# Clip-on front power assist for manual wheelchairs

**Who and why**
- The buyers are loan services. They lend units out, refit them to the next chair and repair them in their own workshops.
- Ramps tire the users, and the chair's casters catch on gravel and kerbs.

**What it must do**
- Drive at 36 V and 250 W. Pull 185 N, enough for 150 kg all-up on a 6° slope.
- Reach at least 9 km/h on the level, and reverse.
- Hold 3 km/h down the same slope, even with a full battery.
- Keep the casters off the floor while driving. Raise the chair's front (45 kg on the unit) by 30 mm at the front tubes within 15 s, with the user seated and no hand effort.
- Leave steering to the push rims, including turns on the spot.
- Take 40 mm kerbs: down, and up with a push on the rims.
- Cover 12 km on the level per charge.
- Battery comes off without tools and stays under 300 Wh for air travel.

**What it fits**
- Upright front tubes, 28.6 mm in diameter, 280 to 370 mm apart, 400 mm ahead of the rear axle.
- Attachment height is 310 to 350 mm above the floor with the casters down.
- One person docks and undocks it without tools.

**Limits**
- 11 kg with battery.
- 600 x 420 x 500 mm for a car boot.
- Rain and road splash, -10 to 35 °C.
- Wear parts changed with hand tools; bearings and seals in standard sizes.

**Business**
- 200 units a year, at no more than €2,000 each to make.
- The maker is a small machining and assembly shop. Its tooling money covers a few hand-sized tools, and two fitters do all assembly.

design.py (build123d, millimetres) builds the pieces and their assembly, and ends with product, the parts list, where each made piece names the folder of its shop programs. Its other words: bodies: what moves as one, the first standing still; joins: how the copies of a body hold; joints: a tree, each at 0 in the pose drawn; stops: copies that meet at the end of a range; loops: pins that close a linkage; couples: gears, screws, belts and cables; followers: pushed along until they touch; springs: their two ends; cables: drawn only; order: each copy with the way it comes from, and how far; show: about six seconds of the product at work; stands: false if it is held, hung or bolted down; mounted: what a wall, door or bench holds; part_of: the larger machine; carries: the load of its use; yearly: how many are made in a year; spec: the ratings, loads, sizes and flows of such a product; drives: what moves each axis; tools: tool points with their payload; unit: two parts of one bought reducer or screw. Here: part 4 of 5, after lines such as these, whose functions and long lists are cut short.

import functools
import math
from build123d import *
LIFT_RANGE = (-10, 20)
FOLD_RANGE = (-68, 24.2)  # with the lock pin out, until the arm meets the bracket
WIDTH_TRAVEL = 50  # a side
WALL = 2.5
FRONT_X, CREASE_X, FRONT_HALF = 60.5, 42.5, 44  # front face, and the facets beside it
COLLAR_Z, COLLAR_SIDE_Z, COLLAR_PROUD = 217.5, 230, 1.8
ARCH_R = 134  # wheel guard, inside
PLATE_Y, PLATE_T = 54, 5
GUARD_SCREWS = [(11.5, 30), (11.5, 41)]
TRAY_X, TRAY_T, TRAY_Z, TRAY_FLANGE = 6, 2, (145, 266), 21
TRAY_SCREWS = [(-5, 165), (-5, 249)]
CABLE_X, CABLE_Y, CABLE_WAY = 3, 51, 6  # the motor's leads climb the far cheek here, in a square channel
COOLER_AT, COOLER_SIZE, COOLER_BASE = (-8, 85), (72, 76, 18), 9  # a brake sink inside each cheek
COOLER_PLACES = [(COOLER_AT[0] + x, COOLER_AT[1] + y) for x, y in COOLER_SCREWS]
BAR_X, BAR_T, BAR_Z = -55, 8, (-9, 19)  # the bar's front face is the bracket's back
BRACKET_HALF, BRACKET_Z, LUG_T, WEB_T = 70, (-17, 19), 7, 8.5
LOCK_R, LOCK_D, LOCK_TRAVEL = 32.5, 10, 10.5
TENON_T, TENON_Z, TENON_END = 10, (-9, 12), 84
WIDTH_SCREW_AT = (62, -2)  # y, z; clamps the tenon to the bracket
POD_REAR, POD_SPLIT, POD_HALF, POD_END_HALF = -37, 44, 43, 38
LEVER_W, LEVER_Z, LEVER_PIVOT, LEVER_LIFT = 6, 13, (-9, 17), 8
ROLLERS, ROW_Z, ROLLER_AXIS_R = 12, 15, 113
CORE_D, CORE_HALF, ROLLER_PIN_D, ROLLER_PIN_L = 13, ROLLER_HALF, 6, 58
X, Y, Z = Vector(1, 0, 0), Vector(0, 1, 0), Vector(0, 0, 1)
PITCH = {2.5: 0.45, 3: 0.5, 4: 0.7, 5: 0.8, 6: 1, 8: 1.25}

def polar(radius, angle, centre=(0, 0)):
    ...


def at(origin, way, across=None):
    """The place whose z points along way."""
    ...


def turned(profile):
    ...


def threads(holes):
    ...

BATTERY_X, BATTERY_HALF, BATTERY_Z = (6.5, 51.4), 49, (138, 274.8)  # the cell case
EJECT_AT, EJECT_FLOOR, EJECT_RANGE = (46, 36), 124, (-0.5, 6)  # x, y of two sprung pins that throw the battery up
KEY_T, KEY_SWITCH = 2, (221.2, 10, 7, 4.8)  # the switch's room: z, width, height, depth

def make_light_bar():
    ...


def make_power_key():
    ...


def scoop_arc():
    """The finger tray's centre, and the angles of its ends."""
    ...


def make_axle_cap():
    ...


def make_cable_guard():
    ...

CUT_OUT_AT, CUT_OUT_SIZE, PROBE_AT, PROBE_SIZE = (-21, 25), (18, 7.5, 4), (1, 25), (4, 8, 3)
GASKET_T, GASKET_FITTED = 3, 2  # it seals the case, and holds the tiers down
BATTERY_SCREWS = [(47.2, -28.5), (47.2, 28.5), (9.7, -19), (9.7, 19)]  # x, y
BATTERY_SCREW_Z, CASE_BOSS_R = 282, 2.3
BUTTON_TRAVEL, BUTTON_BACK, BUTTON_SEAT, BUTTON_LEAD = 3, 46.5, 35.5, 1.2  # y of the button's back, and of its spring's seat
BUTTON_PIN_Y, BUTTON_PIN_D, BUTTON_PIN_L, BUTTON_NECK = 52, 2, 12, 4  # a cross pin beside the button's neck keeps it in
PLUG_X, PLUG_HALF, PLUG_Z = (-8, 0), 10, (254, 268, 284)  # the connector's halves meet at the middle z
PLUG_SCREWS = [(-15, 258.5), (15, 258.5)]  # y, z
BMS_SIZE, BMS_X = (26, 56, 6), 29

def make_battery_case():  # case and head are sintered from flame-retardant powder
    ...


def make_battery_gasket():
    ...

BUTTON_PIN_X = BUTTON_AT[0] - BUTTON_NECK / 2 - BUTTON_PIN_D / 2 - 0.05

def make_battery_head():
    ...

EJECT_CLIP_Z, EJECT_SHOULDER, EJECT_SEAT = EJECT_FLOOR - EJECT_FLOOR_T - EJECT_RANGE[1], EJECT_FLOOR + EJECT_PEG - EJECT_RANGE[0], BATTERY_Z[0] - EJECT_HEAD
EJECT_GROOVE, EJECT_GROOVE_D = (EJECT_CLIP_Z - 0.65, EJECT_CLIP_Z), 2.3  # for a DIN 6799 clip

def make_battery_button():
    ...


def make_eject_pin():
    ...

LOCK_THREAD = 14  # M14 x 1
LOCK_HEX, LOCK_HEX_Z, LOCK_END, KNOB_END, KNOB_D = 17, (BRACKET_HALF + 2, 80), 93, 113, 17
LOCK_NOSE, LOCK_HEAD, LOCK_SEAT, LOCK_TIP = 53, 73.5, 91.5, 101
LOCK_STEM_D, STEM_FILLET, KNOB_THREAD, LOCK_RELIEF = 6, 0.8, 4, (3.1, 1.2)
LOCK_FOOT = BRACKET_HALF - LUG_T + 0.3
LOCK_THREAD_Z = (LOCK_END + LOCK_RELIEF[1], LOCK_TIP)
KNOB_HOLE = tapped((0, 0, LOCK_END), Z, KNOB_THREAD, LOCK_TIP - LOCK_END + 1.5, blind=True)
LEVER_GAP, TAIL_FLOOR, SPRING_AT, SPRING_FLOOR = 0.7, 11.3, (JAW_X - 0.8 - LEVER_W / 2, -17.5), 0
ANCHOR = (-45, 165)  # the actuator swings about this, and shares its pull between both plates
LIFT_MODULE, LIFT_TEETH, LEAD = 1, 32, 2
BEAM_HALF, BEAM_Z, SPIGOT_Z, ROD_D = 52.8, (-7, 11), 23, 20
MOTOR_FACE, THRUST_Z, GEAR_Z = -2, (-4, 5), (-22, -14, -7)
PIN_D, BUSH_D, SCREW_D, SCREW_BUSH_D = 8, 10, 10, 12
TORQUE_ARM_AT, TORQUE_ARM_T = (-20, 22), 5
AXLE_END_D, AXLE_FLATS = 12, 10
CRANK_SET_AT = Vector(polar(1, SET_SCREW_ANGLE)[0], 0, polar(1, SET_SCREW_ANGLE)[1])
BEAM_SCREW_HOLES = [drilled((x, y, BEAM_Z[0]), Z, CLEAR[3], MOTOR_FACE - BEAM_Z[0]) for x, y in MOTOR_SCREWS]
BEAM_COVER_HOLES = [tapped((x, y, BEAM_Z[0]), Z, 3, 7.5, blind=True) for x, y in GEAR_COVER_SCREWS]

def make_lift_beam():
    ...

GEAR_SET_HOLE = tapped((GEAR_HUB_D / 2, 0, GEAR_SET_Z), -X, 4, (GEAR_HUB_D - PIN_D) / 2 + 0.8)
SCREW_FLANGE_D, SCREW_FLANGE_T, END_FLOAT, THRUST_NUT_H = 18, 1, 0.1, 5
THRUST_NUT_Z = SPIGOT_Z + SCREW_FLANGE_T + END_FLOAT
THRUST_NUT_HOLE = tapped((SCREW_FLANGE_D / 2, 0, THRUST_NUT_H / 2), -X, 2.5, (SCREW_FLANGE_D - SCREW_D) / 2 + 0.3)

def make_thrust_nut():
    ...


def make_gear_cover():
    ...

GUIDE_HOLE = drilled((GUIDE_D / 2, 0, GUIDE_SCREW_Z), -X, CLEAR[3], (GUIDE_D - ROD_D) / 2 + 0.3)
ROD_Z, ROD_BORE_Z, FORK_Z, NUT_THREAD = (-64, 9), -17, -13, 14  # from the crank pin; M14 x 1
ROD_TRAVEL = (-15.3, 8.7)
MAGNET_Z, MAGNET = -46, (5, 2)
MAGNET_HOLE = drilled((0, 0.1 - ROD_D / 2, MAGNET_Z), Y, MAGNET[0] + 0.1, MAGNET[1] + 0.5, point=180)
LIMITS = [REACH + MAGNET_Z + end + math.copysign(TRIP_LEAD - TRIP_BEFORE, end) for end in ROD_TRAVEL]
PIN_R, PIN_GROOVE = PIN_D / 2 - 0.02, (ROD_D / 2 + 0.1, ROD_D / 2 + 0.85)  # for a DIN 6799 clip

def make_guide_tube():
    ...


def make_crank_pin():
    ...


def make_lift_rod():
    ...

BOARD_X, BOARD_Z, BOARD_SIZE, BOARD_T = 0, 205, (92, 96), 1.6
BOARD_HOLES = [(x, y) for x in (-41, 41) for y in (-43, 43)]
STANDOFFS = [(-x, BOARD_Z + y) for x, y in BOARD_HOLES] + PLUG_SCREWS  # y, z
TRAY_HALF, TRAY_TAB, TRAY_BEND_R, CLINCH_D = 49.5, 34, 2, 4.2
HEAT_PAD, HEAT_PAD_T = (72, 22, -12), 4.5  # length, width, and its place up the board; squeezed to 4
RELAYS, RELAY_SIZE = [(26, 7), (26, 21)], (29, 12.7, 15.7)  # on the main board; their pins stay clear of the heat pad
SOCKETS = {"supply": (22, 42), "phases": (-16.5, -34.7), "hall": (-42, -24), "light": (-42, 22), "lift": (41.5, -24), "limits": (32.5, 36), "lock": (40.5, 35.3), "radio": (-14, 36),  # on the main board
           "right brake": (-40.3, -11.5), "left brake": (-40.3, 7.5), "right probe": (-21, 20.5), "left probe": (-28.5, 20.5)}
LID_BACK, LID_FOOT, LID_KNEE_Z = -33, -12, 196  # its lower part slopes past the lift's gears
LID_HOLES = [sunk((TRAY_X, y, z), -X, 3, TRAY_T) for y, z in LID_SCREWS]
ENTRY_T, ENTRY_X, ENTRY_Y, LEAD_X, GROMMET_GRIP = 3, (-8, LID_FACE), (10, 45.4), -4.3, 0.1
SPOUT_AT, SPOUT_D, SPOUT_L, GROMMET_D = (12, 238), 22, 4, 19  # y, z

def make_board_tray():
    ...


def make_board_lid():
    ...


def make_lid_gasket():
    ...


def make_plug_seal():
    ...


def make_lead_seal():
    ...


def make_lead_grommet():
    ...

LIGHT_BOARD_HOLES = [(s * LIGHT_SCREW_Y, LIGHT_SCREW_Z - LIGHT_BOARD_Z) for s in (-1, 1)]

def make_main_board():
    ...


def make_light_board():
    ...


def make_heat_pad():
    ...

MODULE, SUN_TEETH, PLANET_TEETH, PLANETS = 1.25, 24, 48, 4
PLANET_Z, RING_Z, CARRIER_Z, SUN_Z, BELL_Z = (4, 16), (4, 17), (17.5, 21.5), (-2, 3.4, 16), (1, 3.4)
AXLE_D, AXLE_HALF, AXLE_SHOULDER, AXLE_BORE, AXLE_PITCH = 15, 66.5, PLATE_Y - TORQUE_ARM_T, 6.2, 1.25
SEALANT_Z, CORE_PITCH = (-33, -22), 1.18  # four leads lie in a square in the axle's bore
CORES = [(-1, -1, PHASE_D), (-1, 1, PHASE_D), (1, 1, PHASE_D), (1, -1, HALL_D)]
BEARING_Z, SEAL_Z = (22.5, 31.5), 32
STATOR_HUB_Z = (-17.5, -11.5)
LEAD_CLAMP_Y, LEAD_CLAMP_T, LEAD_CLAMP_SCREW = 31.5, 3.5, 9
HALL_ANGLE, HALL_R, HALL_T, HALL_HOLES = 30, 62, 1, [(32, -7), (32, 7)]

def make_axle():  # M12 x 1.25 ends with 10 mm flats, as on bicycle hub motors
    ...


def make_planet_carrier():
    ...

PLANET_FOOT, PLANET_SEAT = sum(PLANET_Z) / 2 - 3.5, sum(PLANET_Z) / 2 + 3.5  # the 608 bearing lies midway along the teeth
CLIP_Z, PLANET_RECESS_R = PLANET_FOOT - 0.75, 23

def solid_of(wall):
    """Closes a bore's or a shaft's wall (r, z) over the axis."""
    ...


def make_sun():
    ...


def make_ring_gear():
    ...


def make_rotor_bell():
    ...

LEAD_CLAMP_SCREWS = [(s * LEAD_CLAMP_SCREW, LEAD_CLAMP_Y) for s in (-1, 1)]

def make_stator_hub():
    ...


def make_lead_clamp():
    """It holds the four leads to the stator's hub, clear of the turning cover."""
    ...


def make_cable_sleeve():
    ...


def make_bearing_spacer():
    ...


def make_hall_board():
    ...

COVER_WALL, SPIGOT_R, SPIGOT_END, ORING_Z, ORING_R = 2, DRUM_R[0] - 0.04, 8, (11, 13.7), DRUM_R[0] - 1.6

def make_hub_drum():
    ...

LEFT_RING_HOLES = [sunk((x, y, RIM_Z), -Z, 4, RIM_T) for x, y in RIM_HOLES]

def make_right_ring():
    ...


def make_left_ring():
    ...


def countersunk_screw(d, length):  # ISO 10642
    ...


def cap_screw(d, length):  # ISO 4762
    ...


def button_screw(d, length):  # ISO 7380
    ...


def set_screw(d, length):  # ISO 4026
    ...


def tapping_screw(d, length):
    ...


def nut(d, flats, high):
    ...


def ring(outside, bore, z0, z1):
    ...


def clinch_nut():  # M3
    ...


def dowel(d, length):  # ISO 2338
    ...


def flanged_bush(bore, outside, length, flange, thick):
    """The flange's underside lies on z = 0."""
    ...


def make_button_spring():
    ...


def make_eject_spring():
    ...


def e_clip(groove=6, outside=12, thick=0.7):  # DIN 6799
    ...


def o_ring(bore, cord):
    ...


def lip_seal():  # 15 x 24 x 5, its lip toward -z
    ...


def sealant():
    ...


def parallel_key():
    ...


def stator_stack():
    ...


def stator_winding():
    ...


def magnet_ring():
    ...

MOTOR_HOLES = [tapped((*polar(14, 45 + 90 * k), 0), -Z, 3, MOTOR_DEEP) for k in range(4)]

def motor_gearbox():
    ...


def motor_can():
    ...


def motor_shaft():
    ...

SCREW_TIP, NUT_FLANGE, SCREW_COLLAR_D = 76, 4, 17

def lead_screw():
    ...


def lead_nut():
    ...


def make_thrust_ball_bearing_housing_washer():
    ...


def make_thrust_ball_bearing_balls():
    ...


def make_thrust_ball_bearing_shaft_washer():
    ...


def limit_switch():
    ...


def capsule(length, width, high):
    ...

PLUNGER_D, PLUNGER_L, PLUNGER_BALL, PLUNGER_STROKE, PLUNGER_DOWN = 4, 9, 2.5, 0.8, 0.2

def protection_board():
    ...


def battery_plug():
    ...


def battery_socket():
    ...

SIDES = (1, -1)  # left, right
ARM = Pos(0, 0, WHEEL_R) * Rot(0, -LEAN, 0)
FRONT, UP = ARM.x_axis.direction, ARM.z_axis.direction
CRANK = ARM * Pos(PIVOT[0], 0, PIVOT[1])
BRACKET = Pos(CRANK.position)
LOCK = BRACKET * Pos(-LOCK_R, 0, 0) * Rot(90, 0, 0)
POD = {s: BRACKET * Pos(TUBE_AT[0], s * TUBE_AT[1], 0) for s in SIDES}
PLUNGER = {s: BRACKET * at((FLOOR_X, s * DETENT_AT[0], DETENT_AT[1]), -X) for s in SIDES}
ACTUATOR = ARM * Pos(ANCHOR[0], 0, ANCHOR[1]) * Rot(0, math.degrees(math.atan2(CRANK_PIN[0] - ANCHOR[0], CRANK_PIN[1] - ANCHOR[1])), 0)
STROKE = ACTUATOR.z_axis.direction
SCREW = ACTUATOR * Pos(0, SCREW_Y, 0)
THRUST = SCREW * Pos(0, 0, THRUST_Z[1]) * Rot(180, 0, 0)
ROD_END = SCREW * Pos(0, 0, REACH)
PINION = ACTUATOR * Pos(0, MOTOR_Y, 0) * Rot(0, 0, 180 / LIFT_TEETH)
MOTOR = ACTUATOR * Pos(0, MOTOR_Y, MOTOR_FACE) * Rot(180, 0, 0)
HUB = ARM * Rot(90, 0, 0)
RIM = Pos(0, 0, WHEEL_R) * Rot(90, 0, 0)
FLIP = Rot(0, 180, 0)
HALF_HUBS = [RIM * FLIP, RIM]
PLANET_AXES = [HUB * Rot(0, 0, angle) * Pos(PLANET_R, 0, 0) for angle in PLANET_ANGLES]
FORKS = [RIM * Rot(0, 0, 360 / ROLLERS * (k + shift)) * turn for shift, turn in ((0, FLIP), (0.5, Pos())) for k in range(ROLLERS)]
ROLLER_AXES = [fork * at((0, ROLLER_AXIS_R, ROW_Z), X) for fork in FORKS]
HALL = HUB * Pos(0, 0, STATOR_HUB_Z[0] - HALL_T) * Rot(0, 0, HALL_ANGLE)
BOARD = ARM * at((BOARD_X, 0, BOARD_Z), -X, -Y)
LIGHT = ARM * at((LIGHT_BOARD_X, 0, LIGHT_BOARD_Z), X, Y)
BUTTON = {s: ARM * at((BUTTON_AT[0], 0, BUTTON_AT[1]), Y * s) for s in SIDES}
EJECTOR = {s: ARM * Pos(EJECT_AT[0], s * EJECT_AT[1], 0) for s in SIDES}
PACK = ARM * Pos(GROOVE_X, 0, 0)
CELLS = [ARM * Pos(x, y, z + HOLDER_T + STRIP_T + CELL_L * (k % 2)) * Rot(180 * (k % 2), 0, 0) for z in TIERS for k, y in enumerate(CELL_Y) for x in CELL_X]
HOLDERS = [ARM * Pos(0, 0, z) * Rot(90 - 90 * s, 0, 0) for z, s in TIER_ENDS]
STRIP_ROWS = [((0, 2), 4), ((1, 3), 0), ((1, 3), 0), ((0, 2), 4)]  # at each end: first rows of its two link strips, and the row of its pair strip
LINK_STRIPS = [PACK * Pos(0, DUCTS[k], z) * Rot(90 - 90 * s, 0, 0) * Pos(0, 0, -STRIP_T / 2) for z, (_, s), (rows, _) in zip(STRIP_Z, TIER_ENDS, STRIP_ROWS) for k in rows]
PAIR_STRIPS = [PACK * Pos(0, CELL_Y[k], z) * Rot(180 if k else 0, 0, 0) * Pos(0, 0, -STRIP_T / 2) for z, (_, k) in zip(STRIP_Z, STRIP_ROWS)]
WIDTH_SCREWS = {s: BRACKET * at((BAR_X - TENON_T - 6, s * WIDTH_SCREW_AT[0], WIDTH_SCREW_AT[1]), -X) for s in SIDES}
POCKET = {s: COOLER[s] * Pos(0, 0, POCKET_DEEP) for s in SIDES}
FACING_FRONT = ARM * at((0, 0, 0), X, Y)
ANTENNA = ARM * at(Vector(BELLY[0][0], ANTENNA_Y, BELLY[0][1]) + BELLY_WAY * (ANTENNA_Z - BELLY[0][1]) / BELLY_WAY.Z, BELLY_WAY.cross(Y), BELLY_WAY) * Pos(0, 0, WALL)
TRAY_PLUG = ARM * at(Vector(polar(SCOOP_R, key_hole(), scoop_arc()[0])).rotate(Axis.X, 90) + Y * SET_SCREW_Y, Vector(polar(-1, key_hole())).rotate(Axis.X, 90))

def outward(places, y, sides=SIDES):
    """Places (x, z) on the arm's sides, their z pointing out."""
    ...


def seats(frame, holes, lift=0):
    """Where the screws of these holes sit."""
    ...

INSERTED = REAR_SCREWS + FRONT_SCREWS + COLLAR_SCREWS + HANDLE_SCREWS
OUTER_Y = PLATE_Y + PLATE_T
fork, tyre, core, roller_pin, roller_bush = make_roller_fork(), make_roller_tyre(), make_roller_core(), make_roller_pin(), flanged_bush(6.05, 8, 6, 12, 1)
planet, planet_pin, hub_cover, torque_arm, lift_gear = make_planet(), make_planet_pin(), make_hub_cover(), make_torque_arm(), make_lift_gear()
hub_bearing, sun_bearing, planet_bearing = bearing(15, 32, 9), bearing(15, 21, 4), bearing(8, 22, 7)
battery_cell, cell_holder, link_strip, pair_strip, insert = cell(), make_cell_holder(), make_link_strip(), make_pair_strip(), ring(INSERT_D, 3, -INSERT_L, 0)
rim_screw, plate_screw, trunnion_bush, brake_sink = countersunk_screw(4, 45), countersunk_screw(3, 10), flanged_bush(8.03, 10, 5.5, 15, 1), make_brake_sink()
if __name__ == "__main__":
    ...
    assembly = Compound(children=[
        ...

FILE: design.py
        *[POCKET[s] * Pos(*CUT_OUT_AT) * FLIP * capsule(*CUT_OUT_SIZE) for s in SIDES],  # Brake cut-out
        *[POCKET[s] * Pos(*PROBE_AT) * FLIP * capsule(*PROBE_SIZE) for s in SIDES],  # Brake thermistor
        ARM * make_cable_guard(),  # Cable guard-1
        *[place * insert for place in outward(INSERTED, PLATE_Y) + outward(GUARD_SCREWS, PLATE_Y, [1]) + seats(ARM, LID_HOLES, -TRAY_T)],  # Insert
        *[place * plate_screw for place in outward(INSERTED + TRAY_SCREWS, OUTER_Y) + outward(GUARD_SCREWS, OUTER_Y, [1]) + outward(COOLER_PLACES, OUTER_Y)],  # Plate screw
        *[HUB * turn * make_axle_cap() for turn in (FLIP, Pos())],  # Axle cap
        ARM * make_light_bar(),  # Light bar-1
        ARM * at((FRONT_X + COLLAR_PROUD - KEY_T, 0, 0), X, Y) * make_power_key(),  # Power key-1
        LIGHT * make_light_board(),  # Light board-1
        *[LIGHT * at((x, y, 0), -Z) * tapping_screw(2.2, 6.5) for x, y in LIGHT_BOARD_HOLES],  # Light screw
        ARM * make_board_tray(),  # Board tray-1
        *[place * FLIP * clinch_nut() for place in outward(TRAY_SCREWS, PLATE_Y - TRAY_T)],  # Clinch nut
        *[ARM * at((TRAY_X, y, z), -X) * ring(CLINCH_D, 3, 0, TRAY_X - BOARD_X) for y, z in STANDOFFS],  # Standoff
        BOARD * Pos(0, HEAT_PAD[2], BOARD_X + TRAY_T - TRAY_X) * make_heat_pad(),  # Heat pad-1
        BOARD * make_main_board(),  # Main board-1
        *[BOARD * Pos(x, y, BOARD_T) * capsule(*RELAY_SIZE) for x, y in RELAYS],  # Phase relay
        *[BOARD * Pos(x, y, BOARD_T) * button_screw(3, 6) for x, y in BOARD_HOLES],  # Board screw
        ARM * battery_plug(),  # Battery plug-1
        *[ARM * at((PLUG_X[1] - 2, y, z), -X) * button_screw(3, 6) for y, z in PLUG_SCREWS],  # Plug screw
        ARM * make_board_lid(),  # Board lid-1
        FACING_FRONT * Pos(0, 0, TRAY_X - TRAY_T - GASKET_T) * make_lid_gasket(),  # Lid gasket-1
        *[place * countersunk_screw(3, 6) for place in seats(ARM, LID_HOLES)],  # Lid screw
        ARM * Pos(0, 0, TRAY_Z[0]) * make_lead_seal(),  # Lead seal-1
        FACING_FRONT * Pos(*SPOUT_AT, LID_BACK - ENTRY_T) * make_lead_grommet(),  # Lead grommet-1
        ARM * Pos(0, 0, TRAY_Z[1]) * make_plug_seal(),  # Plug seal-1
        ARM * make_battery_case(),  # Battery case-1
        ARM * make_battery_head(),  # Battery head-1
        *[place * battery_cell for place in CELLS],  # Cell
        *[place * link_strip for place in LINK_STRIPS],  # Link strip
        *[place * pair_strip for place in PAIR_STRIPS],  # Pair strip
        *[place * cell_holder for place in HOLDERS],  # Cell holder
        ARM * Pos(0, 0, BATTERY_Z[1]) * make_battery_gasket(),  # Battery gasket-1
        ARM * Pos(BMS_X, 0, BATTERY_Z[1]) * protection_board(),  # Protection board-1
        ARM * battery_socket(),  # Battery socket-1
        *[ARM * Pos(x, y, BATTERY_SCREW_Z) * tapping_screw(2.2, 16) for x, y in BATTERY_SCREWS],  # Battery screw
        *[BUTTON[s] * make_battery_button() for s in SIDES],  # Battery button
        *[BUTTON[s] * Pos(0, 0, BUTTON_SEAT) * make_button_spring() for s in SIDES],  # Button spring
        *[ARM * Pos(BUTTON_PIN_X, s * BUTTON_PIN_Y, BATTERY_Z[1]) * dowel(BUTTON_PIN_D, BUTTON_PIN_L) for s in SIDES],  # Button pin
        *[EJECTOR[s] * Pos(0, 0, EJECT_FLOOR) * make_eject_spring() for s in SIDES],  # Eject spring
        *[EJECTOR[s] * make_eject_pin() for s in SIDES],  # Eject pin
        *[EJECTOR[s] * Pos(0, 0, EJECT_CLIP_Z) * Rot(180, 0, 0) * e_clip(EJECT_GROOVE_D, 6, 0.6) for s in SIDES],  # Eject clip
        ACTUATOR * make_lift_beam(),  # Lift beam-1
        *[place * dowel(PIN_D, 16) for place in outward([ANCHOR], BEAM_HALF - 10)],  # Trunnion pin
        MOTOR * motor_gearbox(),  # Lift gearbox-1
        MOTOR * motor_can(),  # Lift motor-1
        PINION * Pos(0, 0, MOTOR_FACE) * Rot(180, 0, 0) * motor_shaft(),  # Lift motor shaft-1
        *[place * cap_screw(3, 10) for place in seats(ACTUATOR, BEAM_SCREW_HOLES)],  # Motor screw
        *[place * lift_gear for place in (SCREW, PINION)],  # Lift gear
        *[seats(place, [GEAR_SET_HOLE])[0] * set_screw(4, 5) for place in (SCREW, PINION)],  # Gear screw
        ACTUATOR * make_gear_cover(),  # Gear cover-1
        *[place * cap_screw(3, 8) for place in seats(ACTUATOR, BEAM_COVER_HOLES, 2)],  # Gear cover screw
        SCREW * lead_screw(),  # Lead screw-1
        SCREW * Pos(0, 0, THRUST_NUT_Z) * make_thrust_nut(),  # Thrust nut-1
        seats(SCREW * Pos(0, 0, THRUST_NUT_Z), [THRUST_NUT_HOLE])[0] * set_screw(2.5, 4),  # Thrust nut screw-1
        THRUST * make_thrust_ball_bearing_housing_washer(),  # Thrust bearing seat-1
        THRUST * make_thrust_ball_bearing_balls(),  # Thrust bearing balls-1
        THRUST * make_thrust_ball_bearing_shaft_washer(),  # Thrust bearing washer-1
        SCREW * Pos(0, 0, SPIGOT_Z) * flanged_bush(SCREW_D + 0.03, SCREW_BUSH_D, 7, SCREW_FLANGE_D, SCREW_FLANGE_T),  # Screw bush-1
        SCREW * make_guide_tube(),  # Guide tube-1
        seats(SCREW, [GUIDE_HOLE])[0] * button_screw(3, 5),  # Guide screw-1
        *[SCREW * Pos(0, 0, z) * limit_switch() for z in LIMITS],  # Limit switch
        ROD_END * make_lift_rod(),  # Lift rod-1
        ROD_END * lead_nut(),  # Lead nut-1
        seats(ROD_END, [MAGNET_HOLE], -MAGNET_HOLE["depth"])[0] * turned(solid_of([(MAGNET[0] / 2, 0), (MAGNET[0] / 2, MAGNET[1])])),  # Rod magnet-1
        ROD_END * Rot(-90, 0, 0) * make_crank_pin(),  # Crank pin-1
        ROD_END * Rot(-90, 0, 0) * Pos(0, 0, PIN_GROOVE[0] + 0.05) * e_clip(),  # Crank clip-1
        HUB * make_axle(),  # Axle-1
        HUB * sealant(),  # Sealant-1
        *[HUB * Pos(0, 0, z) * torque_arm for z in (-PLATE_Y, AXLE_SHOULDER)],  # Torque arm
        *[place * countersunk_screw(5, 10) for place in outward([TORQUE_ARM_AT], OUTER_Y)],  # Torque arm screw
        *[HUB * turn * Pos(0, 0, OUTER_Y) * nut(12, 18, 6) for turn in (FLIP, Pos())],  # Axle nut
        HUB * make_planet_carrier(),  # Planet carrier-1
        *[place * planet_pin for place in PLANET_AXES],  # Planet pin
        *[place * Rot(0, 0, 180 / PLANET_TEETH) * planet for place in PLANET_AXES],  # Planet
        *[place * Pos(0, 0, PLANET_FOOT) * planet_bearing[0] for place in PLANET_AXES],  # Planet bearing inner
        *[place * Pos(0, 0, PLANET_FOOT) * planet_bearing[1] for place in PLANET_AXES],  # Planet bearing outer
        *[place * Pos(0, 0, CLIP_Z + 0.05) * FLIP * Pos(0, 0, -0.7) * e_clip() for place in PLANET_AXES],  # Planet clip
        HUB * make_sun(),  # Sun-1
        *[HUB * Pos(0, 0, z) * sun_bearing[0] for z in (SUN_Z[0], SUN_Z[2] - 4)],  # Sun bearing inner
        *[HUB * Pos(0, 0, z) * sun_bearing[1] for z in (SUN_Z[0], SUN_Z[2] - 4)],  # Sun bearing outer
        HUB * make_bearing_spacer(),  # Bearing spacer-1
        HUB * make_rotor_bell(),  # Rotor bell-1
        HUB * magnet_ring(),  # Magnet ring-1
        HUB * make_cable_sleeve(),  # Cable sleeve-1
        HUB * parallel_key(),  # Stator key-1
        HUB * make_stator_hub(),  # Stator hub-1
        HUB * stator_stack(),  # Stator stack-1
        HUB * stator_winding(),  # Stator winding-1
        HALL * make_hall_board(),  # Hall board-1
        *[HALL * at((x, y, 0), -Z) * button_screw(3, 5) for x, y in HALL_HOLES],  # Hall screw
        HUB * make_lead_clamp(),  # Lead clamp-1
        *[HUB * at((x, y, STATOR_HUB_Z[0] - LEAD_CLAMP_T), -Z) * button_screw(3, 8) for x, y in LEAD_CLAMP_SCREWS],  # Lead clamp screw
        HUB * Pos(0, 0, CARRIER_Z[1]) * ring(21, AXLE_D + 0.06, 0, 1),  # Shim-1
        HUB * make_ring_gear(),  # Ring gear-1
        RIM * make_hub_drum(),  # Hub drum-1
        *[place * hub_cover for place in HALF_HUBS],  # Hub cover
        *[place * Pos(0, 0, BEARING_Z[0]) * hub_bearing[0] for place in HALF_HUBS],  # Hub bearing inner
        *[place * Pos(0, 0, BEARING_Z[0]) * hub_bearing[1] for place in HALF_HUBS],  # Hub bearing outer
        *[place * Pos(0, 0, SEAL_Z) * lip_seal() for place in HALF_HUBS],  # Shaft seal
        *[place * Pos(0, 0, sum(ORING_Z) / 2) * o_ring(164.5, 2) for place in HALF_HUBS],  # O-ring
        RIM * FLIP * make_left_ring(),  # Left ring-1
        RIM * make_right_ring(),  # Right ring-1
        *[place * rim_screw for place in seats(RIM * FLIP, LEFT_RING_HOLES)],  # Rim screw
        *[place * fork for place in FORKS],  # Roller fork
        *[place * roller_pin for place in ROLLER_AXES],  # Roller pin
        *[place * core for place in ROLLER_AXES],  # Roller core
        *[place * tyre for place in ROLLER_AXES],  # Roller tyre
        *[place * turn * Pos(0, 0, CORE_HALF) * roller_bush for place in ROLLER_AXES for turn in (FLIP, Pos())],  # Roller bush
    ])


# ---------------------------------------------------------------- the product
def point(frame, *local):
    return [round(c, 3) for c in (frame * Pos(*local)).position]


def way(frame, *local):
    return [round(c, 5) for c in ((frame * Pos(*local)).position - frame.position).normalized()]


def copies(name, *numbers):
    return [f"{name}-{n}" for n in numbers]


def every(name, count):
    return copies(name, *range(1, count + 1))


def one(*names):
    return [f"{name}-1" for name in names]


def made(name, material, finish, **more):
    return {name: {"folder": name.lower().replace(" ", "_"), "material": material, "finish": finish, **more}}


def bought(name, sold_as, finish=None, **more):
    return {name: {"bought": sold_as, **({"finish": finish} if finish else {}), **more}}


def thread(male, d, pitch, z0, z1):
    return {"male": male, "d": d, "pitch": pitch, "from": [0, 0, z0], "to": [0, 0, z1]}


def put(names, toward=None, travel=30, **more):
    names = [names] if isinstance(names, str) else names
    return {"put": names, **({"from": [round(c, 5) for c in toward], "travel": travel} if toward is not None else {}), **more}


def group(name, *steps):
    return {"group": name, "steps": list(steps)}


def joint(name, kind, on, frame, local, axis, **more):
    return {"name": name, "type": kind, "on": on, "moves": name, "at": point(frame, *local), "axis": way(frame, *axis), **more}


def cable(d, finish, *through):
    return {"d": d, "finish": finish, "through": [[body, point(frame, *p), way(frame, *heading)] for body, frame, p, heading in through]}


AL6061, AL7075, AL5052, ACETAL = "aluminium 6061-T6", "aluminium 7075-T6", "aluminium 5052-H32", "acetal (POM)"
GREY_PAINT, GREY_METAL, BLUE, DARK = "#47474a paint", "#303033 anodised aluminium", "#2f8fd8 anodised aluminium", "blackened steel"
GEAR_MOTOR = "planetary gear motor 36 mm, 24 V, 70 rpm, 2.8 N m, encoder, sealed to IP54, with flying lead"
HUB_MOTOR = "frameless outer-rotor motor 133 x 12, bore 76, 36 V, 250 W, 4.6 N m"
PLUNGER_UNIT, SCREW_UNIT, THRUST_UNIT = "ball plunger M4 x 9, slot, steel, 4 to 9 N", "stainless lead screw Tr10 x 2 with collar and bronze nut, ends machined", "thrust ball bearing 51100, 10 x 24 x 9"
HANDS = [(1, 1, "Left", "left"), (2, -1, "Right", "right")]
PLANET_NUMBERS, ROLLER_NUMBERS = range(1, PLANETS + 1), range(1, 2 * ROLLERS + 1)

PIECES = [
    made("Bracket", AL7075, GREY_METAL, threads=[{"male": False, "d": LOCK_THREAD, "pitch": 1, "from": [-LOCK_R, -BRACKET_HALF, 0], "to": [-LOCK_R, LUG_T - BRACKET_HALF, 0]}]),
    made("Sleeve", AL7075, GREY_METAL),
    *[made(f"{hand} {name}", material, finish) for _, _, hand, _ in HANDS for name, material, finish in (
        ("bar", "alloy steel 42CrMo4", "#303033 paint"), ("jaw", AL6061, GREY_METAL), ("block", AL6061, GREY_METAL), ("lever", AL6061, BLUE), ("grip", "PA12", "#303033 paint"),
        ("plate", AL6061, "aluminium"), ("cover", "PA12", GREY_PAINT), ("ring", AL6061, "#7f8d94 anodised aluminium"))],
    made("Clamp cap", AL6061, GREY_METAL),
    made("Tube liner", AL6061, "#18181a anodised aluminium"),
    made("Lock body", "alloy steel 42CrMo4", "#2f8fd8 paint", threads=[thread(True, LOCK_THREAD, 1, LOCK_FOOT, LOCK_HEX_Z[0] - 2)]),
    made("Lock pin", "stainless steel 420", "ground steel", threads=[thread(True, KNOB_THREAD, PITCH[KNOB_THREAD], *LOCK_THREAD_Z)]),
    made("Lock knob", AL6061, BLUE, threads=threads([KNOB_HOLE])),
    *[made(name, "stainless steel 304", "stainless steel") for name in ("Lever spring", "Lock spring", "Button spring", "Eject spring")],
    made("Pivot shaft", AL7075, "#6f7072 anodised aluminium"),
    made("Pivot spacer", ACETAL, "black plastic"),
    made("Crank", AL7075, "aluminium"),
    made("Spacer", AL6061, "aluminium"),
    *[made(name, "PA12", GREY_PAINT) for name in ("Front cover", "Rear cover", "Collar", "Handle", "Battery head")],
    made("Axle cap", "rubber EPDM", "#47474a rubber"),
    *[made(name, "PA12", "dark grey plastic") for name in ("Wheel guard", "Cable guard", "Gear cover", "Battery case", "Cell holder", "Lead clamp", "Board lid")],
    made("Brake sink", "aluminium 6063-T6", "#18181a anodised aluminium"),
    *[made(name, "rubber EPDM", "black rubber") for name in ("Deck seal", "Lead seal", "Lead grommet")],
    made("Finger tray", AL5052, BLUE),
    made("Light bar", "resin", "#2f8fd8 plastic"),
    made("Power key", "rubber EPDM", "#38383a rubber"),
    made("Board tray", AL5052, "aluminium"),
    made("Heat pad", "silicone", "light grey rubber"),
    *[made(name, "FR4", "green") for name in ("Main board", "Light board", "Hall board")],
    *[made(name, "steel DC01", "nickel") for name in ("Link strip", "Pair strip")],  # the strip is bought nickel-plated
    *[made(name, "foam", "black rubber") for name in ("Battery gasket", "Lid gasket", "Plug seal")],  # closed-cell EPDM
    made("Battery button", ACETAL, "black plastic"),
    made("Eject pin", "stainless steel 303", "stainless steel"),
    made("Lift beam", AL7075, "aluminium"),
    made("Lift gear", "steel C45", "steel"),
    made("Thrust nut", "stainless steel 303", "stainless steel", threads=[thread(False, SCREW_D, LEAD, 0, THRUST_NUT_H), *threads([THRUST_NUT_HOLE])]),
    made("Guide tube", ACETAL, "white plastic"),
    made("Lift rod", AL7075, "aluminium", threads=[thread(False, NUT_THREAD, 1, ROD_Z[0], ROD_Z[0] + 14)]),
    made("Axle", "alloy steel 42CrMo4", DARK, threads=[thread(True, AXLE_END_D, AXLE_PITCH, s * (PLATE_Y + 1), s * AXLE_HALF) for s in SIDES]),
    made("Torque arm", "alloy steel 42CrMo4", "zinc steel"),
    made("Planet carrier", "structural steel S355", "zinc steel"),
    *[made(name, "steel C45", "steel") for name in ("Crank pin", "Planet pin", "Sun", "Ring gear")],
    made("Planet", ACETAL, "white plastic"),
    *[made(name, AL6061, "aluminium") for name in ("Rotor bell", "Cable sleeve", "Bearing spacer", "Stator hub", "Hub drum", "Hub cover", "Roller core")],
    made("Roller fork", "PA6-GF30", "#58585a plastic"),
    made("Roller pin", AL7075, "#58585a anodised aluminium"),
    made("Roller tyre", "rubber NR", "black rubber"),

    # Every thread in metal that stays shut, the lead nut's, the lock body's and the knob's too, goes together with medium threadlocker.
    *[bought(name, size, DARK) for name, size in (
        ("Sleeve screw", "ISO7380 M4x14"), ("Sleeve bolt", "ISO4762 M5x16"), ("Width screw", "ISO4026 M6x6"), ("Liner screw", "ISO4762 M5x20"),
        ("Jaw screw", "ISO10642 M6x20"), ("Grip screw", "ISO10642 M2.5x8"),
        ("Cover screw", "ISO10642 M2.5x8"), ("Plate screw", "ISO10642 M3x10"), ("Battery screw", "TAPPING 2.2x16"), ("Rim screw", "ISO10642 M4x45"))],
    *[bought(name, size) for name, size in (
        ("Lever pin", "ISO2338 3x16"), ("Crank screw", "ISO4026 M4x4"), ("Spacer screw", "ISO10642 M5x16"), ("Insert", "INSERT M3x4"), ("Light screw", "TAPPING 2.2x6.5"),
        ("Clinch nut", "CLINCH M3"), ("Standoff", "STANDOFF M3x6"), ("Board screw", "ISO7380 M3x6"), ("Plug screw", "ISO7380 M3x6"), ("Lid screw", "ISO10642 M3x6"),
        ("Trunnion pin", "ISO2338 8x16"), ("Motor screw", "ISO4762 M3x10"), ("Gear screw", "ISO4026 M4x5"), ("Gear cover screw", "ISO4762 M3x8"), ("Thrust nut screw", "ISO4026 M2.5x4"),
        ("Button pin", "ISO2338 2x12"), ("Eject clip", "DIN6799 2.3"), ("Resistor screw", "ISO4762 M3x6"), ("Rod magnet", "MAGNET 5x2"), ("Lead clamp screw", "ISO7380 M3x8"),
        ("Guide screw", "ISO7380 M3x5"), ("Crank clip", "DIN6799 6"), ("Torque arm screw", "ISO10642 M5x10"), ("Axle nut", "ISO4035 M12x1.25"), ("Planet bearing inner", "BEARING 608"), ("Planet bearing outer", "BEARING 608"),
        ("Planet clip", "DIN6799 6"), ("Hall screw", "ISO7380 M3x5"), ("Hub bearing inner", "BEARING 6002"), ("Hub bearing outer", "BEARING 6002"), ("O-ring", "ORING 164.5x2"))],
    bought("Cell", "lithium-ion cell 18650, 3.6 V 2.5 Ah 20 A, sleeved, with insulating ring", "green", material="steel DC01", grams=45),
    bought("Stop pin", "slotted spring pin ISO 8752 3 x 12, heavy duty, 6.32 kN", "oiled spring steel", material="spring steel", grams=0.393, flexible=True),
    bought("Plunger body", PLUNGER_UNIT, DARK, material="mild steel", grams=0.67, threads=[thread(True, 4, 0.7, -PLUNGER_L, 0)]),
    bought("Plunger ball", PLUNGER_UNIT, "hardened steel", material="hardened steel", grams=0.064),
    bought("Lock washer", "washer 14.3 x 24 x 2, steel", DARK, material="steel", grams=4.6),
    bought("Crank bush", "wrapped composite bush 8 x 10 x 8", "bronze", material="steel lined with bronze and PTFE", grams=1.7),
    bought("Pivot bush", "flanged composite bush 20 x 23 x 11.5, flange 30", "bronze", material="steel lined with bronze and PTFE", grams=12),
    bought("Trunnion bush", "flanged composite bush 8 x 10 x 5.5, flange 15", "bronze", material="steel lined with bronze and PTFE", grams=1.9),
    bought("Screw bush", "flanged composite bush 10 x 12 x 7, flange 18", "bronze", material="steel lined with bronze and PTFE", grams=2.9),
    bought("Limit switch", "Hall-effect cylinder sensor, radial, either pole, opens at 15 mT, 3.3 V, 3 wires, IP67, with band clamp for 24", "black plastic", material="PA6 and stainless steel", grams=3),
    bought("Lock sensor", "inductive proximity sensor, smooth barrel 4 x 25, flush, 1.5 mm, NPN, 10 to 30 V, IP67", "stainless steel", material="stainless steel", grams=2),
    bought("Brake resistor", "planar thick-film resistor on steel, 49 x 36, 6.8 ohm, 180 W on a sink, 700 W peak, sealed leads", "#2a4a6a plastic", material="stainless steel, glazed", grams=14),  # laid in heat paste
    bought("Brake cut-out", "bimetal thermal cut-out 120 C, 60 V DC 10 A, self-resetting, sealed, 18 x 7.5 x 4", "white plastic", material="PBT and bimetal", grams=1.5),
    bought("Brake thermistor", "NTC thermistor 10k B3435, moulded probe with lead, IP67, 150 C", "black plastic", material="epoxy", grams=0.2),
    bought("Phase relay", "power relay, 1 changeover contact 16 A, 12 V DC coil, sealed, 29 x 12.7 x 15.7", "black plastic", material="PBT and copper", grams=12),
    bought("Drain hose", "silicone hose 6 x 8, 100 long", "grey rubber", material="silicone", grams=2.4),
    bought("Tray bead", "MS polymer adhesive sealant, black", "black rubber", material="rubber", grams=0.07),
    bought("Antenna", "self-adhesive foil antenna 2.4 GHz, 40 x 8, with U.FL lead", "black plastic", material="polyimide and copper", grams=0.3),
    bought("Tray plug", "blanking plug for a hole of 4, EPDM", "black rubber", material="rubber", grams=0.06),
    bought("Roller bush", "flanged plain bush 6 x 8 x 6, flange 12, plastic", "dark grey plastic", material="filled pa6 with solid lubricant", grams=0.28),
    bought("Battery plug", "blind-mate battery plug, 2 poles, keyed, panel mount, contacts floating 1 mm, 60 V 30 A", "yellow plastic", material="PA6 and gold-plated brass", grams=6),
    bought("Battery socket", "blind-mate battery socket, 2 poles, keyed, sealed, 60 V 30 A", "yellow plastic", material="PA6 and gold-plated brass", grams=5),
    bought("Protection board", "lithium battery protection board (BMS) 10S, 36 V 20 A, balancing, with thermistor and 30 A fuse", "green", material="FR4", grams=16),
    bought("Lift gearbox", GEAR_MOTOR, "steel", material="steel and zinc", grams=181.7, threads=threads(MOTOR_HOLES)),
    bought("Lift motor", GEAR_MOTOR, "grey zinc steel", material="zinc steel", grams=227),
    bought("Lift motor shaft", GEAR_MOTOR, "steel", material="steel C45", grams=11),
    bought("Lead screw", SCREW_UNIT, "stainless steel", material="stainless steel 304", grams=55, threads=[thread(True, SCREW_D, LEAD, SPIGOT_Z, SCREW_TIP)]),
    bought("Lead nut", SCREW_UNIT, "bronze", material="bronze", grams=14, threads=[thread(True, NUT_THREAD, 1, ROD_Z[0], ROD_Z[0] + 12)]),
    bought("Thrust bearing seat", THRUST_UNIT, "ground steel", material="bearing steel 100Cr6", grams=7.4),
    bought("Thrust bearing balls", THRUST_UNIT, "bright steel", material="bearing steel 100Cr6 balls in a pressed steel cage", grams=5),
    bought("Thrust bearing washer", THRUST_UNIT, "ground steel", material="bearing steel 100Cr6", grams=7.6),
    *[bought(f"Sun bearing {name}", "ball bearing 6702, 15 x 21 x 4", "ground steel", material="bearing steel 100Cr6", grams=grams) for name, grams in (("inner", 1.4), ("outer", 2.1))],
    bought("Magnet ring", HUB_MOTOR, "nickel", material="steel ring with neodymium magnets", grams=225),
    bought("Stator stack", HUB_MOTOR, "steel", material="laminated silicon steel", grams=330),
    bought("Stator winding", HUB_MOTOR, "copper", material="copper, varnished", grams=230),
    bought("Stator key", "parallel key DIN6885 B 5 x 5 x 10, steel C45", "steel", material="steel C45", grams=2),
    bought("Shim", "shim ring 15 x 21 x 1, steel, DIN 988", "steel", material="steel", grams=1.3),
    bought("Sealant", "neutral-cure silicone sealant", "grey rubber", material="silicone", grams=0.3),
    bought("Shaft seal", "rotary shaft seal 15 x 24 x 5, type A, nbr", "black rubber", material="rubber", grams=3.5),
]


def liner_screws(n):
    return copies("Liner screw", *range(4 * n - 3, 4 * n + 1))


BODIES = {
    "frame": one("Bracket", "Sleeve", "Lock body", "Lock washer", "Lock spring") + every("Sleeve screw", 4) + every("Sleeve bolt", 4),
    **{f"{side} bar": one(f"{hand} bar", f"{hand} jaw", f"{hand} grip") + [f"{name}-{n}" for name in ("Lever pin", "Lever spring", "Stop pin", "Plunger body")]
       + copies("Jaw screw", 2 * n - 1, 2 * n) + copies("Grip screw", 2 * n - 1, 2 * n) for n, _, hand, side in HANDS},
    **{f"{side} clamp": [f"Width screw-{n}"] for n, _, _, side in HANDS},
    **{f"{side} detent": [f"Plunger ball-{n}"] for n, _, _, side in HANDS},
    **{f"{side} lever": one(f"{hand} lever") for _, _, hand, side in HANDS},
    **{f"{side} dock": [f"{hand} block-1", f"Tube liner-{n}", f"Clamp cap-{n}"] + liner_screws(n) for n, _, hand, side in HANDS},
    "lock": one("Lock pin", "Lock knob"),
    "release": one("Crank", "Pivot shaft", "Pivot spacer", "Crank screw", "Crank bush", "Lock sensor"),
    "lift": one("Left plate", "Right plate", "Left cover", "Right cover", "Front cover", "Rear cover", "Wheel guard", "Collar", "Handle", "Finger tray", "Cable guard", "Light bar", "Power key", "Light board",
                "Board tray", "Heat pad", "Main board", "Battery plug", "Axle", "Planet carrier", "Cable sleeve", "Bearing spacer", "Sealant", "Stator key", "Stator hub", "Stator stack", "Stator winding", "Hall board", "Shim",
                "Lead clamp", "Tray plug", "Antenna", "Board lid", "Lid gasket", "Lead seal", "Lead grommet", "Plug seal", "Deck seal", "Drain hose")
    + [copy for name, count in (
        ("Pivot bush", 2), ("Trunnion bush", 2), ("Spacer", 2), ("Spacer screw", 4), ("Cover screw", 4), ("Insert", 20), ("Plate screw", 28), ("Axle cap", 2), ("Light screw", 2), ("Clinch nut", 4),
        ("Standoff", 6), ("Board screw", 4), ("Plug screw", 2), ("Torque arm", 2), ("Torque arm screw", 2), ("Axle nut", 2), ("Planet pin", PLANETS), ("Planet bearing inner", PLANETS), ("Planet clip", PLANETS),
        ("Sun bearing inner", 2), ("Hall screw", 2), ("Hub bearing inner", 2), ("Lead clamp screw", 2), ("Resistor screw", 2), ("Eject spring", 2), ("Lid screw", 4), ("Tray bead", 2),
        ("Phase relay", 2), ("Brake sink", 2), ("Brake resistor", 2), ("Brake cut-out", 2), ("Brake thermistor", 2)) for copy in every(name, count)],
    "battery": one("Battery case", "Battery head", "Battery gasket", "Protection board", "Battery socket")
    + [copy for name, count in (("Cell", 20), ("Cell holder", 4), ("Link strip", 8), ("Pair strip", 4), ("Battery screw", 4), ("Button spring", 2), ("Button pin", 2)) for copy in every(name, count)],
    **{f"{side} button": [f"Battery button-{n}"] for n, _, _, side in HANDS},
    **{f"{side} ejector": [f"Eject pin-{n}", f"Eject clip-{n}"] for n, _, _, side in HANDS},
    "actuator": one("Lift beam", "Lift gearbox", "Lift motor", "Gear cover", "Thrust bearing seat", "Screw bush", "Guide tube", "Guide screw") + every("Trunnion pin", 2) + every("Motor screw", 4) + every("Gear cover screw", 2)
    + every("Limit switch", 2),
    "rod": one("Lift rod", "Lead nut", "Rod magnet", "Crank pin", "Crank clip"),
    "lead screw": one("Lead screw", "Lift gear", "Gear screw", "Thrust nut", "Thrust nut screw", "Thrust bearing washer"),
    "thrust balls": one("Thrust bearing balls"),
    "lift motor": ["Lift motor shaft-1", "Lift gear-2", "Gear screw-2"],
    "wheel": one("Ring gear", "Hub drum", "Left ring", "Right ring") + [copy for name in ("Hub cover", "Hub bearing outer", "Shaft seal", "O-ring") for copy in every(name, 2)]
    + [copy for name in ("Rim screw", "Roller fork", "Roller pin") for copy in every(name, 2 * ROLLERS)],
    "rotor": one("Sun", "Rotor bell", "Magnet ring") + every("Sun bearing outer", 2),
    **{f"planet {n}": [f"Planet-{n}", f"Planet bearing outer-{n}"] for n in PLANET_NUMBERS},
    **{f"roller {n}": [f"Roller tyre-{n}", f"Roller core-{n}", *copies("Roller bush", 2 * n - 1, 2 * n)] for n in ROLLER_NUMBERS},
}

INSERTED_IN = ["Rear cover"] * 2 + ["Wheel guard"] * 2 + ["Front cover"] * 4 + ["Collar"] * 2 + ["Handle"] * 4 + ["Cable guard"] * 2 + ["Board lid"] * 4
STRIP_CELLS = [(strip, range(10 * (end // 2) + 2 * row + 1, 10 * (end // 2) + 2 * row + 1 + count)) for end, (links, pair) in enumerate(STRIP_ROWS)
               for strip, row, count in ((f"Link strip-{2 * end + 1}", links[0], 4), (f"Link strip-{2 * end + 2}", links[1], 4), (f"Pair strip-{end + 1}", pair, 2))]
JOINS = [
    *[[a, b, "press"] for n, _, hand, _ in HANDS for a, b in (
        (f"Lever pin-{n}", f"{hand} jaw-1"), (f"Pivot bush-{n}", f"{hand} plate-1"), (f"Trunnion bush-{n}", f"{hand} plate-1"), (f"Trunnion pin-{n}", "Lift beam-1"), (f"Axle cap-{n}", f"Axle nut-{n}"),
        (f"Hub bearing outer-{n}", f"Hub cover-{n}"), (f"Hub bearing inner-{n}", "Axle-1"), (f"Shaft seal-{n}", f"Hub cover-{n}"), (f"Sun bearing outer-{n}", "Sun-1"), (f"Sun bearing inner-{n}", "Axle-1"),
        (f"Button pin-{n}", "Battery head-1"), (f"Stop pin-{n}", f"{hand} bar-1"))],
    *[[a, b, "clamp"] for n in (1, 2) for a, b in ((f"Clamp cap-{n}", f"Tube liner-{n}"), (f"Limit switch-{n}", "Guide tube-1"))],
    *[[f"{a}-1", f"{b}-1", "press"] for a, b in (("Crank bush", "Crank"), ("Screw bush", "Lift beam"), ("Guide tube", "Lift beam"), ("Rotor bell", "Sun"), ("Planet carrier", "Axle"), ("Tray plug", "Finger tray"),
                                                 ("Lead grommet", "Board lid"), ("Drain hose", "Rear cover"), ("Drain hose", "Handle"))],
    ["Ring gear-1", "Hub cover-2", "press"],
    *[[f"{a}-1", f"{b}-1", "glue"] for a, b in (("Magnet ring", "Rotor bell"), ("Stator stack", "Stator hub"), ("Sealant", "Axle"), ("Finger tray", "Handle"), ("Light bar", "Collar"), ("Power key", "Light bar"),
                                                ("Wheel guard", "Rear cover"), ("Heat pad", "Board tray"), ("Battery socket", "Battery head"), ("Antenna", "Rear cover"), ("Rod magnet", "Lift rod"),
                                                ("Lock sensor", "Crank"), ("Deck seal", "Handle"), ("Lid gasket", "Board tray"), ("Lead seal", "Board lid"), ("Plug seal", "Board lid"))],
    *[[a, b, "glue"] for n in (1, 2) for a, b in ((f"Brake cut-out-{n}", f"Brake sink-{n}"), (f"Brake thermistor-{n}", f"Brake sink-{n}"), (f"Tray bead-{n}", "Handle-1"), (f"Phase relay-{n}", "Main board-1"))],  # the relays are soldered, and bonded against shaking
    ["Protection board-1", "Cell holder-4", "glue"],
    *[[f"Insert-{k + 1}", f"{name}-1", "press"] for k, name in enumerate(INSERTED_IN)],  # they are melted in
    *[[copy, "Board tray-1", "press"] for copy in every("Clinch nut", 4) + every("Standoff", 6)],
    *[[strip, copy, "weld"] for strip, cells in STRIP_CELLS for copy in copies("Cell", *cells)],  # spot-welded
    *[[a, b, "press"] for n in PLANET_NUMBERS for a, b in ((f"Planet pin-{n}", "Planet carrier-1"), (f"Planet bearing outer-{n}", f"Planet-{n}"))],
    *[[f"Roller tyre-{n}", f"Roller core-{n}", "overmould"] for n in ROLLER_NUMBERS],
    *[[f"Roller pin-{n}", f"Roller fork-{n}", "press"] for n in ROLLER_NUMBERS],
    *[[f"Roller bush-{k + 1}", f"Roller core-{k // 2 + 1}", "press"] for k in range(4 * ROLLERS)],
]

ORIGIN, SLACKENED = (0, 0, 0), 180
JOINTS = [
    *[entry for n, s, hand, side in HANDS for entry in (
        joint(f"{side} bar", "slide", "frame", BRACKET, (BAR_X - TENON_T / 2, s * WIDTH_SCREW_AT[0], 0), Y * s, range=[0, WIDTH_TRAVEL], after={f"{side} clamp": SLACKENED}, holds_by=[f"Width screw-{n}", f"{hand} bar-1"]),
        joint(f"{side} clamp", "screw", "frame", WIDTH_SCREWS[s], ORIGIN, Z, pitch=PITCH[6], range=[0, 6 * 360], comes_out=True),
        joint(f"{side} detent", "slide", f"{side} bar", PLUNGER[s], ORIGIN, -Z, range=[0, 0.6]),
        joint(f"{side} lever", "hinge", f"{side} bar", POD[s], (SPRING_AT[0], s * LEVER_PIVOT[0], LEVER_PIVOT[1]), X * s, range=[0, LEVER_LIFT]),
        # In use the block stays on the chair and the jaw leaves it
        joint(f"{side} dock", "slide", f"{side} bar", POD[s], (POD_SPLIT, 0, 0), -X, range=[0, 30], comes_out=True, after={f"{side} lever": LEVER_LIFT}, holds_by=[f"{hand} lever-1", f"{hand} block-1"]))],
    joint("lock", "slide", "frame", LOCK, (0, 0, LOCK_HEAD), Z, range=[0, LOCK_TRAVEL]),
    joint("release", "hinge", "frame", BRACKET, ORIGIN, Y, range=list(FOLD_RANGE), after={"lock": LOCK_TRAVEL}, holds_by=["Lock pin-1", "Crank-1"]),
    joint("lift", "hinge", "release", BRACKET, ORIGIN, Y, range=list(LIFT_RANGE)),
    joint("actuator", "hinge", "lift", ACTUATOR, ORIGIN, Y),
    joint("rod", "slide", "actuator", ROD_END, ORIGIN, Z, range=list(ROD_TRAVEL)),
    joint("lead screw", "hinge", "actuator", SCREW, ORIGIN, Z),
    joint("thrust balls", "hinge", "actuator", THRUST, ORIGIN, Z),
    joint("lift motor", "hinge", "actuator", PINION, ORIGIN, Z),
    joint("battery", "slide", "lift", PACK, (0, 0, BATTERY_Z[1]), Z, range=[0, 160], comes_out=True, after={"left button": BUTTON_TRAVEL, "right button": BUTTON_TRAVEL}, holds_by=["Battery button-1", "Left cover-1"]),
    *[joint(f"{side} button", "slide", "battery", BUTTON[s], (0, 0, BUTTON_BACK), -Z, range=[0, BUTTON_TRAVEL]) for _, s, _, side in HANDS],
    *[joint(f"{side} ejector", "slide", "lift", EJECTOR[s], (0, 0, EJECT_FLOOR), Z, range=list(EJECT_RANGE)) for _, s, _, side in HANDS],
    joint("wheel", "hinge", "lift", HUB, ORIGIN, -Z),
    joint("rotor", "hinge", "lift", HUB, ORIGIN, -Z),
    *[joint(f"planet {n}", "hinge", "lift", place, (0, 0, PLANET_Z[0]), -Z) for n, place in zip(PLANET_NUMBERS, PLANET_AXES)],
    *[joint(f"roller {n}", "hinge", "wheel", place, ORIGIN, Z) for n, place in zip(ROLLER_NUMBERS, ROLLER_AXES)],
]


def both(name, travel=30, first=1, inward=False):
    """A left and a right copy, each from its own side."""
    return [put(f"{name}-{first + k}", Y * s * (-1 if inward else 1), travel) for k, s in enumerate(SIDES)]


def roller_steps(n):
    along, out = ROLLER_AXES[n - 1].z_axis.direction, FORKS[n - 1].y_axis.direction
    return [group(f"roller {n}", put(f"Roller core-{n}"), put(f"Roller tyre-{n}", along, 50), put(f"Roller bush-{2 * n - 1}", -along, 10), put(f"Roller bush-{2 * n}", along, 10)),
            group(f"fork {n}", put(f"Roller fork-{n}"), put(f"@roller {n}", out), put(f"Roller pin-{n}", along, 70))]


def with_inserts(name, *more):
    numbers = [k + 1 for k, host in enumerate(INSERTED_IN) if host == name]
    sides = {"Cable guard": [(numbers, Y)], "Board lid": [(numbers, FRONT)]}.get(name, [(numbers[::2], Y), (numbers[1::2], -Y)])
    return group(name.lower(), put(f"{name}-1"), *[put(copies("Insert", *some), toward, 8) for some, toward in sides], *more)


def plate_screws(first, last):
    return [put(copies("Plate screw", *range(first + k, last + 1, 2)), Y * s, 15) for k, s in enumerate(SIDES)]


def both_rings(name, n):
    return [f"{name} inner-{n}", f"{name} outer-{n}"]


WHEEL_STEPS = [
    *[step for n in ROLLER_NUMBERS for step in roller_steps(n)],
    *[group(f"planet {n}", put(f"Planet-{n}"), put(both_rings("Planet bearing", n), Y, 12)) for n in PLANET_NUMBERS],
    group("carrier", put("Planet carrier-1"), put(every("Planet pin", PLANETS), Y, 10), put([f"@planet {n}" for n in PLANET_NUMBERS], Y, 18),
          *[put(f"Planet clip-{n}", place.x_axis.direction, 15) for n, place in zip(PLANET_NUMBERS, PLANET_AXES)]),
    group("rotor", put("Sun-1"), put(both_rings("Sun bearing", 1), Y, 8), put("Bearing spacer-1", -Y, 16), put(both_rings("Sun bearing", 2), -Y, 8), put("Rotor bell-1", Y, 12), put("Magnet ring-1", Y, 12)),
    group("stator", put("Stator hub-1"), put(one("Stator stack", "Stator winding"), -Y, 20), put("Hall board-1", Y, 10), put(every("Hall screw", 2), Y, 10),
          put("Lead clamp-1", Y, 10), put(every("Lead clamp screw", 2), Y, 10)),
    *[group(f"hub cover {n}", put(f"Hub cover-{n}"), put(both_rings("Hub bearing", n), Y * -s, 30), put(f"Shaft seal-{n}", Y * s, 10), put(f"O-ring-{n}", Y * -s, 10), *[put("Ring gear-1", Y, 15)] * (s < 0)) for n, s, _, _ in HANDS],
    group("wheel", put("Axle-1"), put("@carrier", -Y, 70), put("@rotor", Y, 90), put("Cable sleeve-1", Y, 70), put("Stator key-1", -UP, 10), put("@stator", Y, 70), put("Sealant-1", in_place="poured"), put("Shim-1", -Y, 50),
          put("@hub cover 2", -Y, 70), put("Hub drum-1", Y, 90), put("@hub cover 1", Y, 70), *[put(f"@fork {n}", FORKS[n - 1].y_axis.direction, 45) for n in ROLLER_NUMBERS],
          put("Left ring-1", Y, 55), put("Right ring-1", -Y, 55), put(every("Rim screw", 2 * ROLLERS), Y, 50), *both("Torque arm", 25)),
]
ACTUATOR_STEPS = [
    group("rod", put("Lift rod-1"), put("Lead nut-1", -STROKE, 15), put("Rod magnet-1", -Y, 5)),
    group("crank", put("Crank-1"), put("Crank bush-1", Y, 12), put("Lock sensor-1", Y, 15)),
    group("actuator", put("Lift beam-1"), put("Screw bush-1", STROKE, 10), put(one("Thrust bearing seat", "Thrust bearing balls", "Thrust bearing washer"), -STROKE, 15), put("Lead screw-1", -STROKE, 90),
          put("Thrust nut-1", STROKE, 60), put("Thrust nut screw-1", SCREW.x_axis.direction, 10),
          put(one("Lift gearbox", "Lift motor", "Lift motor shaft"), STROKE, 35), put(every("Motor screw", 4), -STROKE, 25), put("Lift gear-1", -STROKE, 25),
          put("Gear screw-1", SCREW.x_axis.direction, 20), put("Lift gear-2", -STROKE, 25), put("Gear screw-2", PINION.x_axis.direction, 20), put("Gear cover-1", -STROKE, 25),
          put(every("Gear cover screw", 2), -STROKE, 30), put("Guide tube-1", STROKE, 75), put("Guide screw-1", SCREW.x_axis.direction, 10),
          put("Limit switch-1", STROKE, 50), put("Limit switch-2", STROKE, 25), put("@rod", STROKE, 40), put("@crank", STROKE, 40),
          put("Crank pin-1", -Y, 25), put("Crank clip-1", -SCREW.x_axis.direction, 15), *both("Trunnion pin")),
]
ARM_STEPS = [
    with_inserts("Cable guard"), with_inserts("Wheel guard"), with_inserts("Rear cover", put("Antenna-1", ANTENNA.z_axis.direction, 10), put("@wheel guard", FRONT - UP, 20)),
    with_inserts("Front cover", put(every("Eject spring", 2), UP, 15), put(every("Eject pin", 2), UP, 25), put(every("Eject clip", 2), -FRONT, 10)), with_inserts("Handle", put("Deck seal-1", -UP + FRONT, 15)),
    with_inserts("Collar", put("Light bar-1", -UP, 25), put("Power key-1", FRONT, 10), put("Light board-1", -FRONT, 10), put(every("Light screw", 2), -FRONT, 10)),
    *[group(f"{side} plate", put(f"{hand} plate-1"), put(f"Pivot bush-{n}", Y * s, 10), put(f"Trunnion bush-{n}", Y * -s, 10)) for n, s, hand, side in HANDS],
    *[group(f"{side} brake", put(f"Brake sink-{n}"), put([f"Brake {name}-{n}" for name in ("resistor", "cut-out", "thermistor")], Y * s, 10), put(f"Resistor screw-{n}", Y * s, 15)) for n, s, _, side in HANDS],
    with_inserts("Board lid", put("Lead seal-1", FRONT, 15), put("Lead grommet-1", -FRONT, 10)),
    group("main board", put("Main board-1"), put(every("Phase relay", 2), -FRONT, 20)),
    # The leads are plugged in, and the lid screwed on, while the tray lies tipped forward on its lower edge.
    group("tray", put("Board tray-1"), put(copies("Clinch nut", 1, 3), -Y, 5), put(copies("Clinch nut", 2, 4), Y, 5), put(every("Standoff", 6), FRONT, 10), put("Heat pad-1", -FRONT, 10),
          put("@main board", -FRONT, 30), put(every("Board screw", 4), -FRONT, 10), put("Battery plug-1", -FRONT, 10), put(every("Plug screw", 2), -FRONT, 10),
          put("Lid gasket-1", -FRONT, 30), put("@board lid", -FRONT, 35), put(every("Lid screw", 4), FRONT, 10), put("Plug seal-1", UP, 15)),
    # The frame closes first; wheel, guards, board and covers all go in, and come out, with it closed.
    group("arm", put("@right plate"), put("@actuator", Y, 20), put(every("Spacer", 2), Y, 20), put("Pivot spacer-1", Y, 20), put("@left plate", Y, 30),
          put(copies("Spacer screw", 1, 3), Y), put(copies("Spacer screw", 2, 4), -Y), put("@rear cover", -FRONT - UP, 150), *plate_screws(1, 4),
          put("@wheel", -UP, 160), *both("Torque arm screw"), *both("Axle nut"), *[put(f"@{side} brake", path=[[0, -5 * s, 0], list(FRONT * 120 - UP * 4)]) for _, s, _, side in HANDS], *plate_screws(21, 28),
          put("@cable guard", path=[[0, -5, 0], list(FRONT * 80 - UP * 48)]), put(copies("Plate screw", 19, 20), Y, 15), put("Drain hose-1", FRONT, 160), put("@tray", FRONT, 80), *plate_screws(15, 18),
          put("@collar", FRONT, 50), *plate_screws(9, 10), put("@front cover", FRONT, 50), *plate_screws(5, 8), put("@handle", UP, 70), *plate_screws(11, 14), put("@battery", UP, 160),
          put("Left cover-1", Y, 40), put("Right cover-1", -Y, 40), put(copies("Cover screw", 1, 3), Y), put(copies("Cover screw", 2, 4), -Y), *both("Axle cap")),
]


def tier_steps(n):
    """Cells stand in a jig while both ends are welded."""
    strips = lambda end: [*copies("Link strip", 2 * end - 1, 2 * end), f"Pair strip-{end}"]
    return group(f"tier {n}", put(strips(2 * n - 1)), put(copies("Cell", *range(10 * n - 9, 10 * n + 1)), UP, 10), put(strips(2 * n), UP, 10),
                 put(f"Cell holder-{2 * n - 1}", -UP, 10), put(f"Cell holder-{2 * n}", UP, 10))


BATTERY_STEPS = [
    tier_steps(1), tier_steps(2), group("cells", put("@tier 1"), put("@tier 2", UP, 10), put("Protection board-1", UP, 15)),
    group("battery head", put("Battery head-1"), put("Battery socket-1", -UP, 20), *both("Button spring"), *both("Battery button"), put(every("Button pin", 2), -UP, 15)),
    group("battery", put("Battery case-1"), put("@cells", UP, 145), put("Battery gasket-1", UP, 15), put("@battery head", UP, 50), put(every("Battery screw", 4), UP, 35)),
]
ORDER = [
    *WHEEL_STEPS, *ACTUATOR_STEPS, *BATTERY_STEPS, *ARM_STEPS,
    group("lock", put("Lock body-1"), put("Lock spring-1", Y, 40), put("Lock pin-1", Y, 50), put("Lock knob-1", -Y, 15), put("Lock washer-1", Y, 30)),
    *[group(f"{side} block", put(f"{hand} block-1"), put(f"Tube liner-{n}", -Z, 35), put(f"Clamp cap-{n}", -Z, 35), put(liner_screws(n), -X, 50)) for n, _, hand, side in HANDS],
    *[group(f"{side} pod", put(f"{hand} jaw-1"), put(f"@{side} block", -X, 30), put(f"Lever spring-{n}", Z, 20), put(f"{hand} lever-1", Z, 15), put(f"Lever pin-{n}", X, 20)) for n, _, hand, side in HANDS],
    *[group(f"{side} bar", put(f"{hand} bar-1"), put(f"Stop pin-{n}", X, 15), put([f"Plunger body-{n}", f"Plunger ball-{n}"], X, 15)) for n, _, hand, side in HANDS],
    put("Bracket-1"), put("@left bar", -X, 20), put("@right bar", -X, 20), put("Sleeve-1", -X, 20), put(every("Sleeve screw", 4), X, 20), put(every("Sleeve bolt", 4), -X, 20), put(every("Width screw", 2), -X, 10),
    *[step for n, s, hand, side in HANDS for step in (put(f"@{side} pod", -X, 10), put(copies("Jaw screw", 2 * n - 1, 2 * n), X, 20), put(f"{hand} grip-1", X, 40), put(copies("Grip screw", 2 * n - 1, 2 * n), X, 15))],
    put("@arm", X, 120), put("Pivot shaft-1", -Y, 150), put("Crank screw-1", way(CRANK, *CRANK_SET_AT), 50), put("@lock", -Y, 35),
    put("Finger tray-1", UP, 40, turn={"at": point(ARM, scoop_arc()[0][0], 0, scoop_arc()[0][1]), "axis": [0, 1, 0], "angle": -82}),
    put("Tray plug-1", TRAY_PLUG.z_axis.direction, 5), put(every("Tray bead", 2), in_place="poured"),
]

DOWN = -Z


def on_arm(*through):
    return [("lift", ARM, p, heading) for p, heading in through]


def on_board(*through):
    return [("lift", BOARD, p, heading) for p, heading in through]


def over_socket(name, dx=0, dy=0, high=0):
    x, y = SOCKETS[name]
    return ("lift", BOARD, (x + dx, y + dy, BOARD_T + high), DOWN)


def through_axle(k):
    """One of the four leads: under its clamp, through the stator's hub, along the axle's bore and, a quarter turn on, up the far cheek."""
    across, aside, d = CORES[k]
    middle = ((20, -11.5, 130), (10, (STATOR_HUB_Z[1] + SUN_Z[0]) / 2, 180), (0, -17, 270), (0, -34.5, 270), (11, -45, 0))
    return [("lift", HUB, (2.55 * (k - 1.5), LEAD_CLAMP_Y + dy, STATOR_HUB_Z[0] - d / 2), -Y) for dy in (3, -3)] + [
        ("lift", HUB, (across * CORE_PITCH, *polar(aside * CORE_PITCH, heading + 90, (y, z))), (0, *polar(1, heading))) for y, z, heading in middle] + on_arm(
        *[((CABLE_X + aside * CORE_PITCH, CABLE_Y + across * CORE_PITCH, z), Z) for z in (27, COOLER_AT[1] + COOLER_SIZE[1] / 2)])


UNDER_BOX = ARCH_R + WALL + 1.5  # the leads lie across the wheel guard at this height
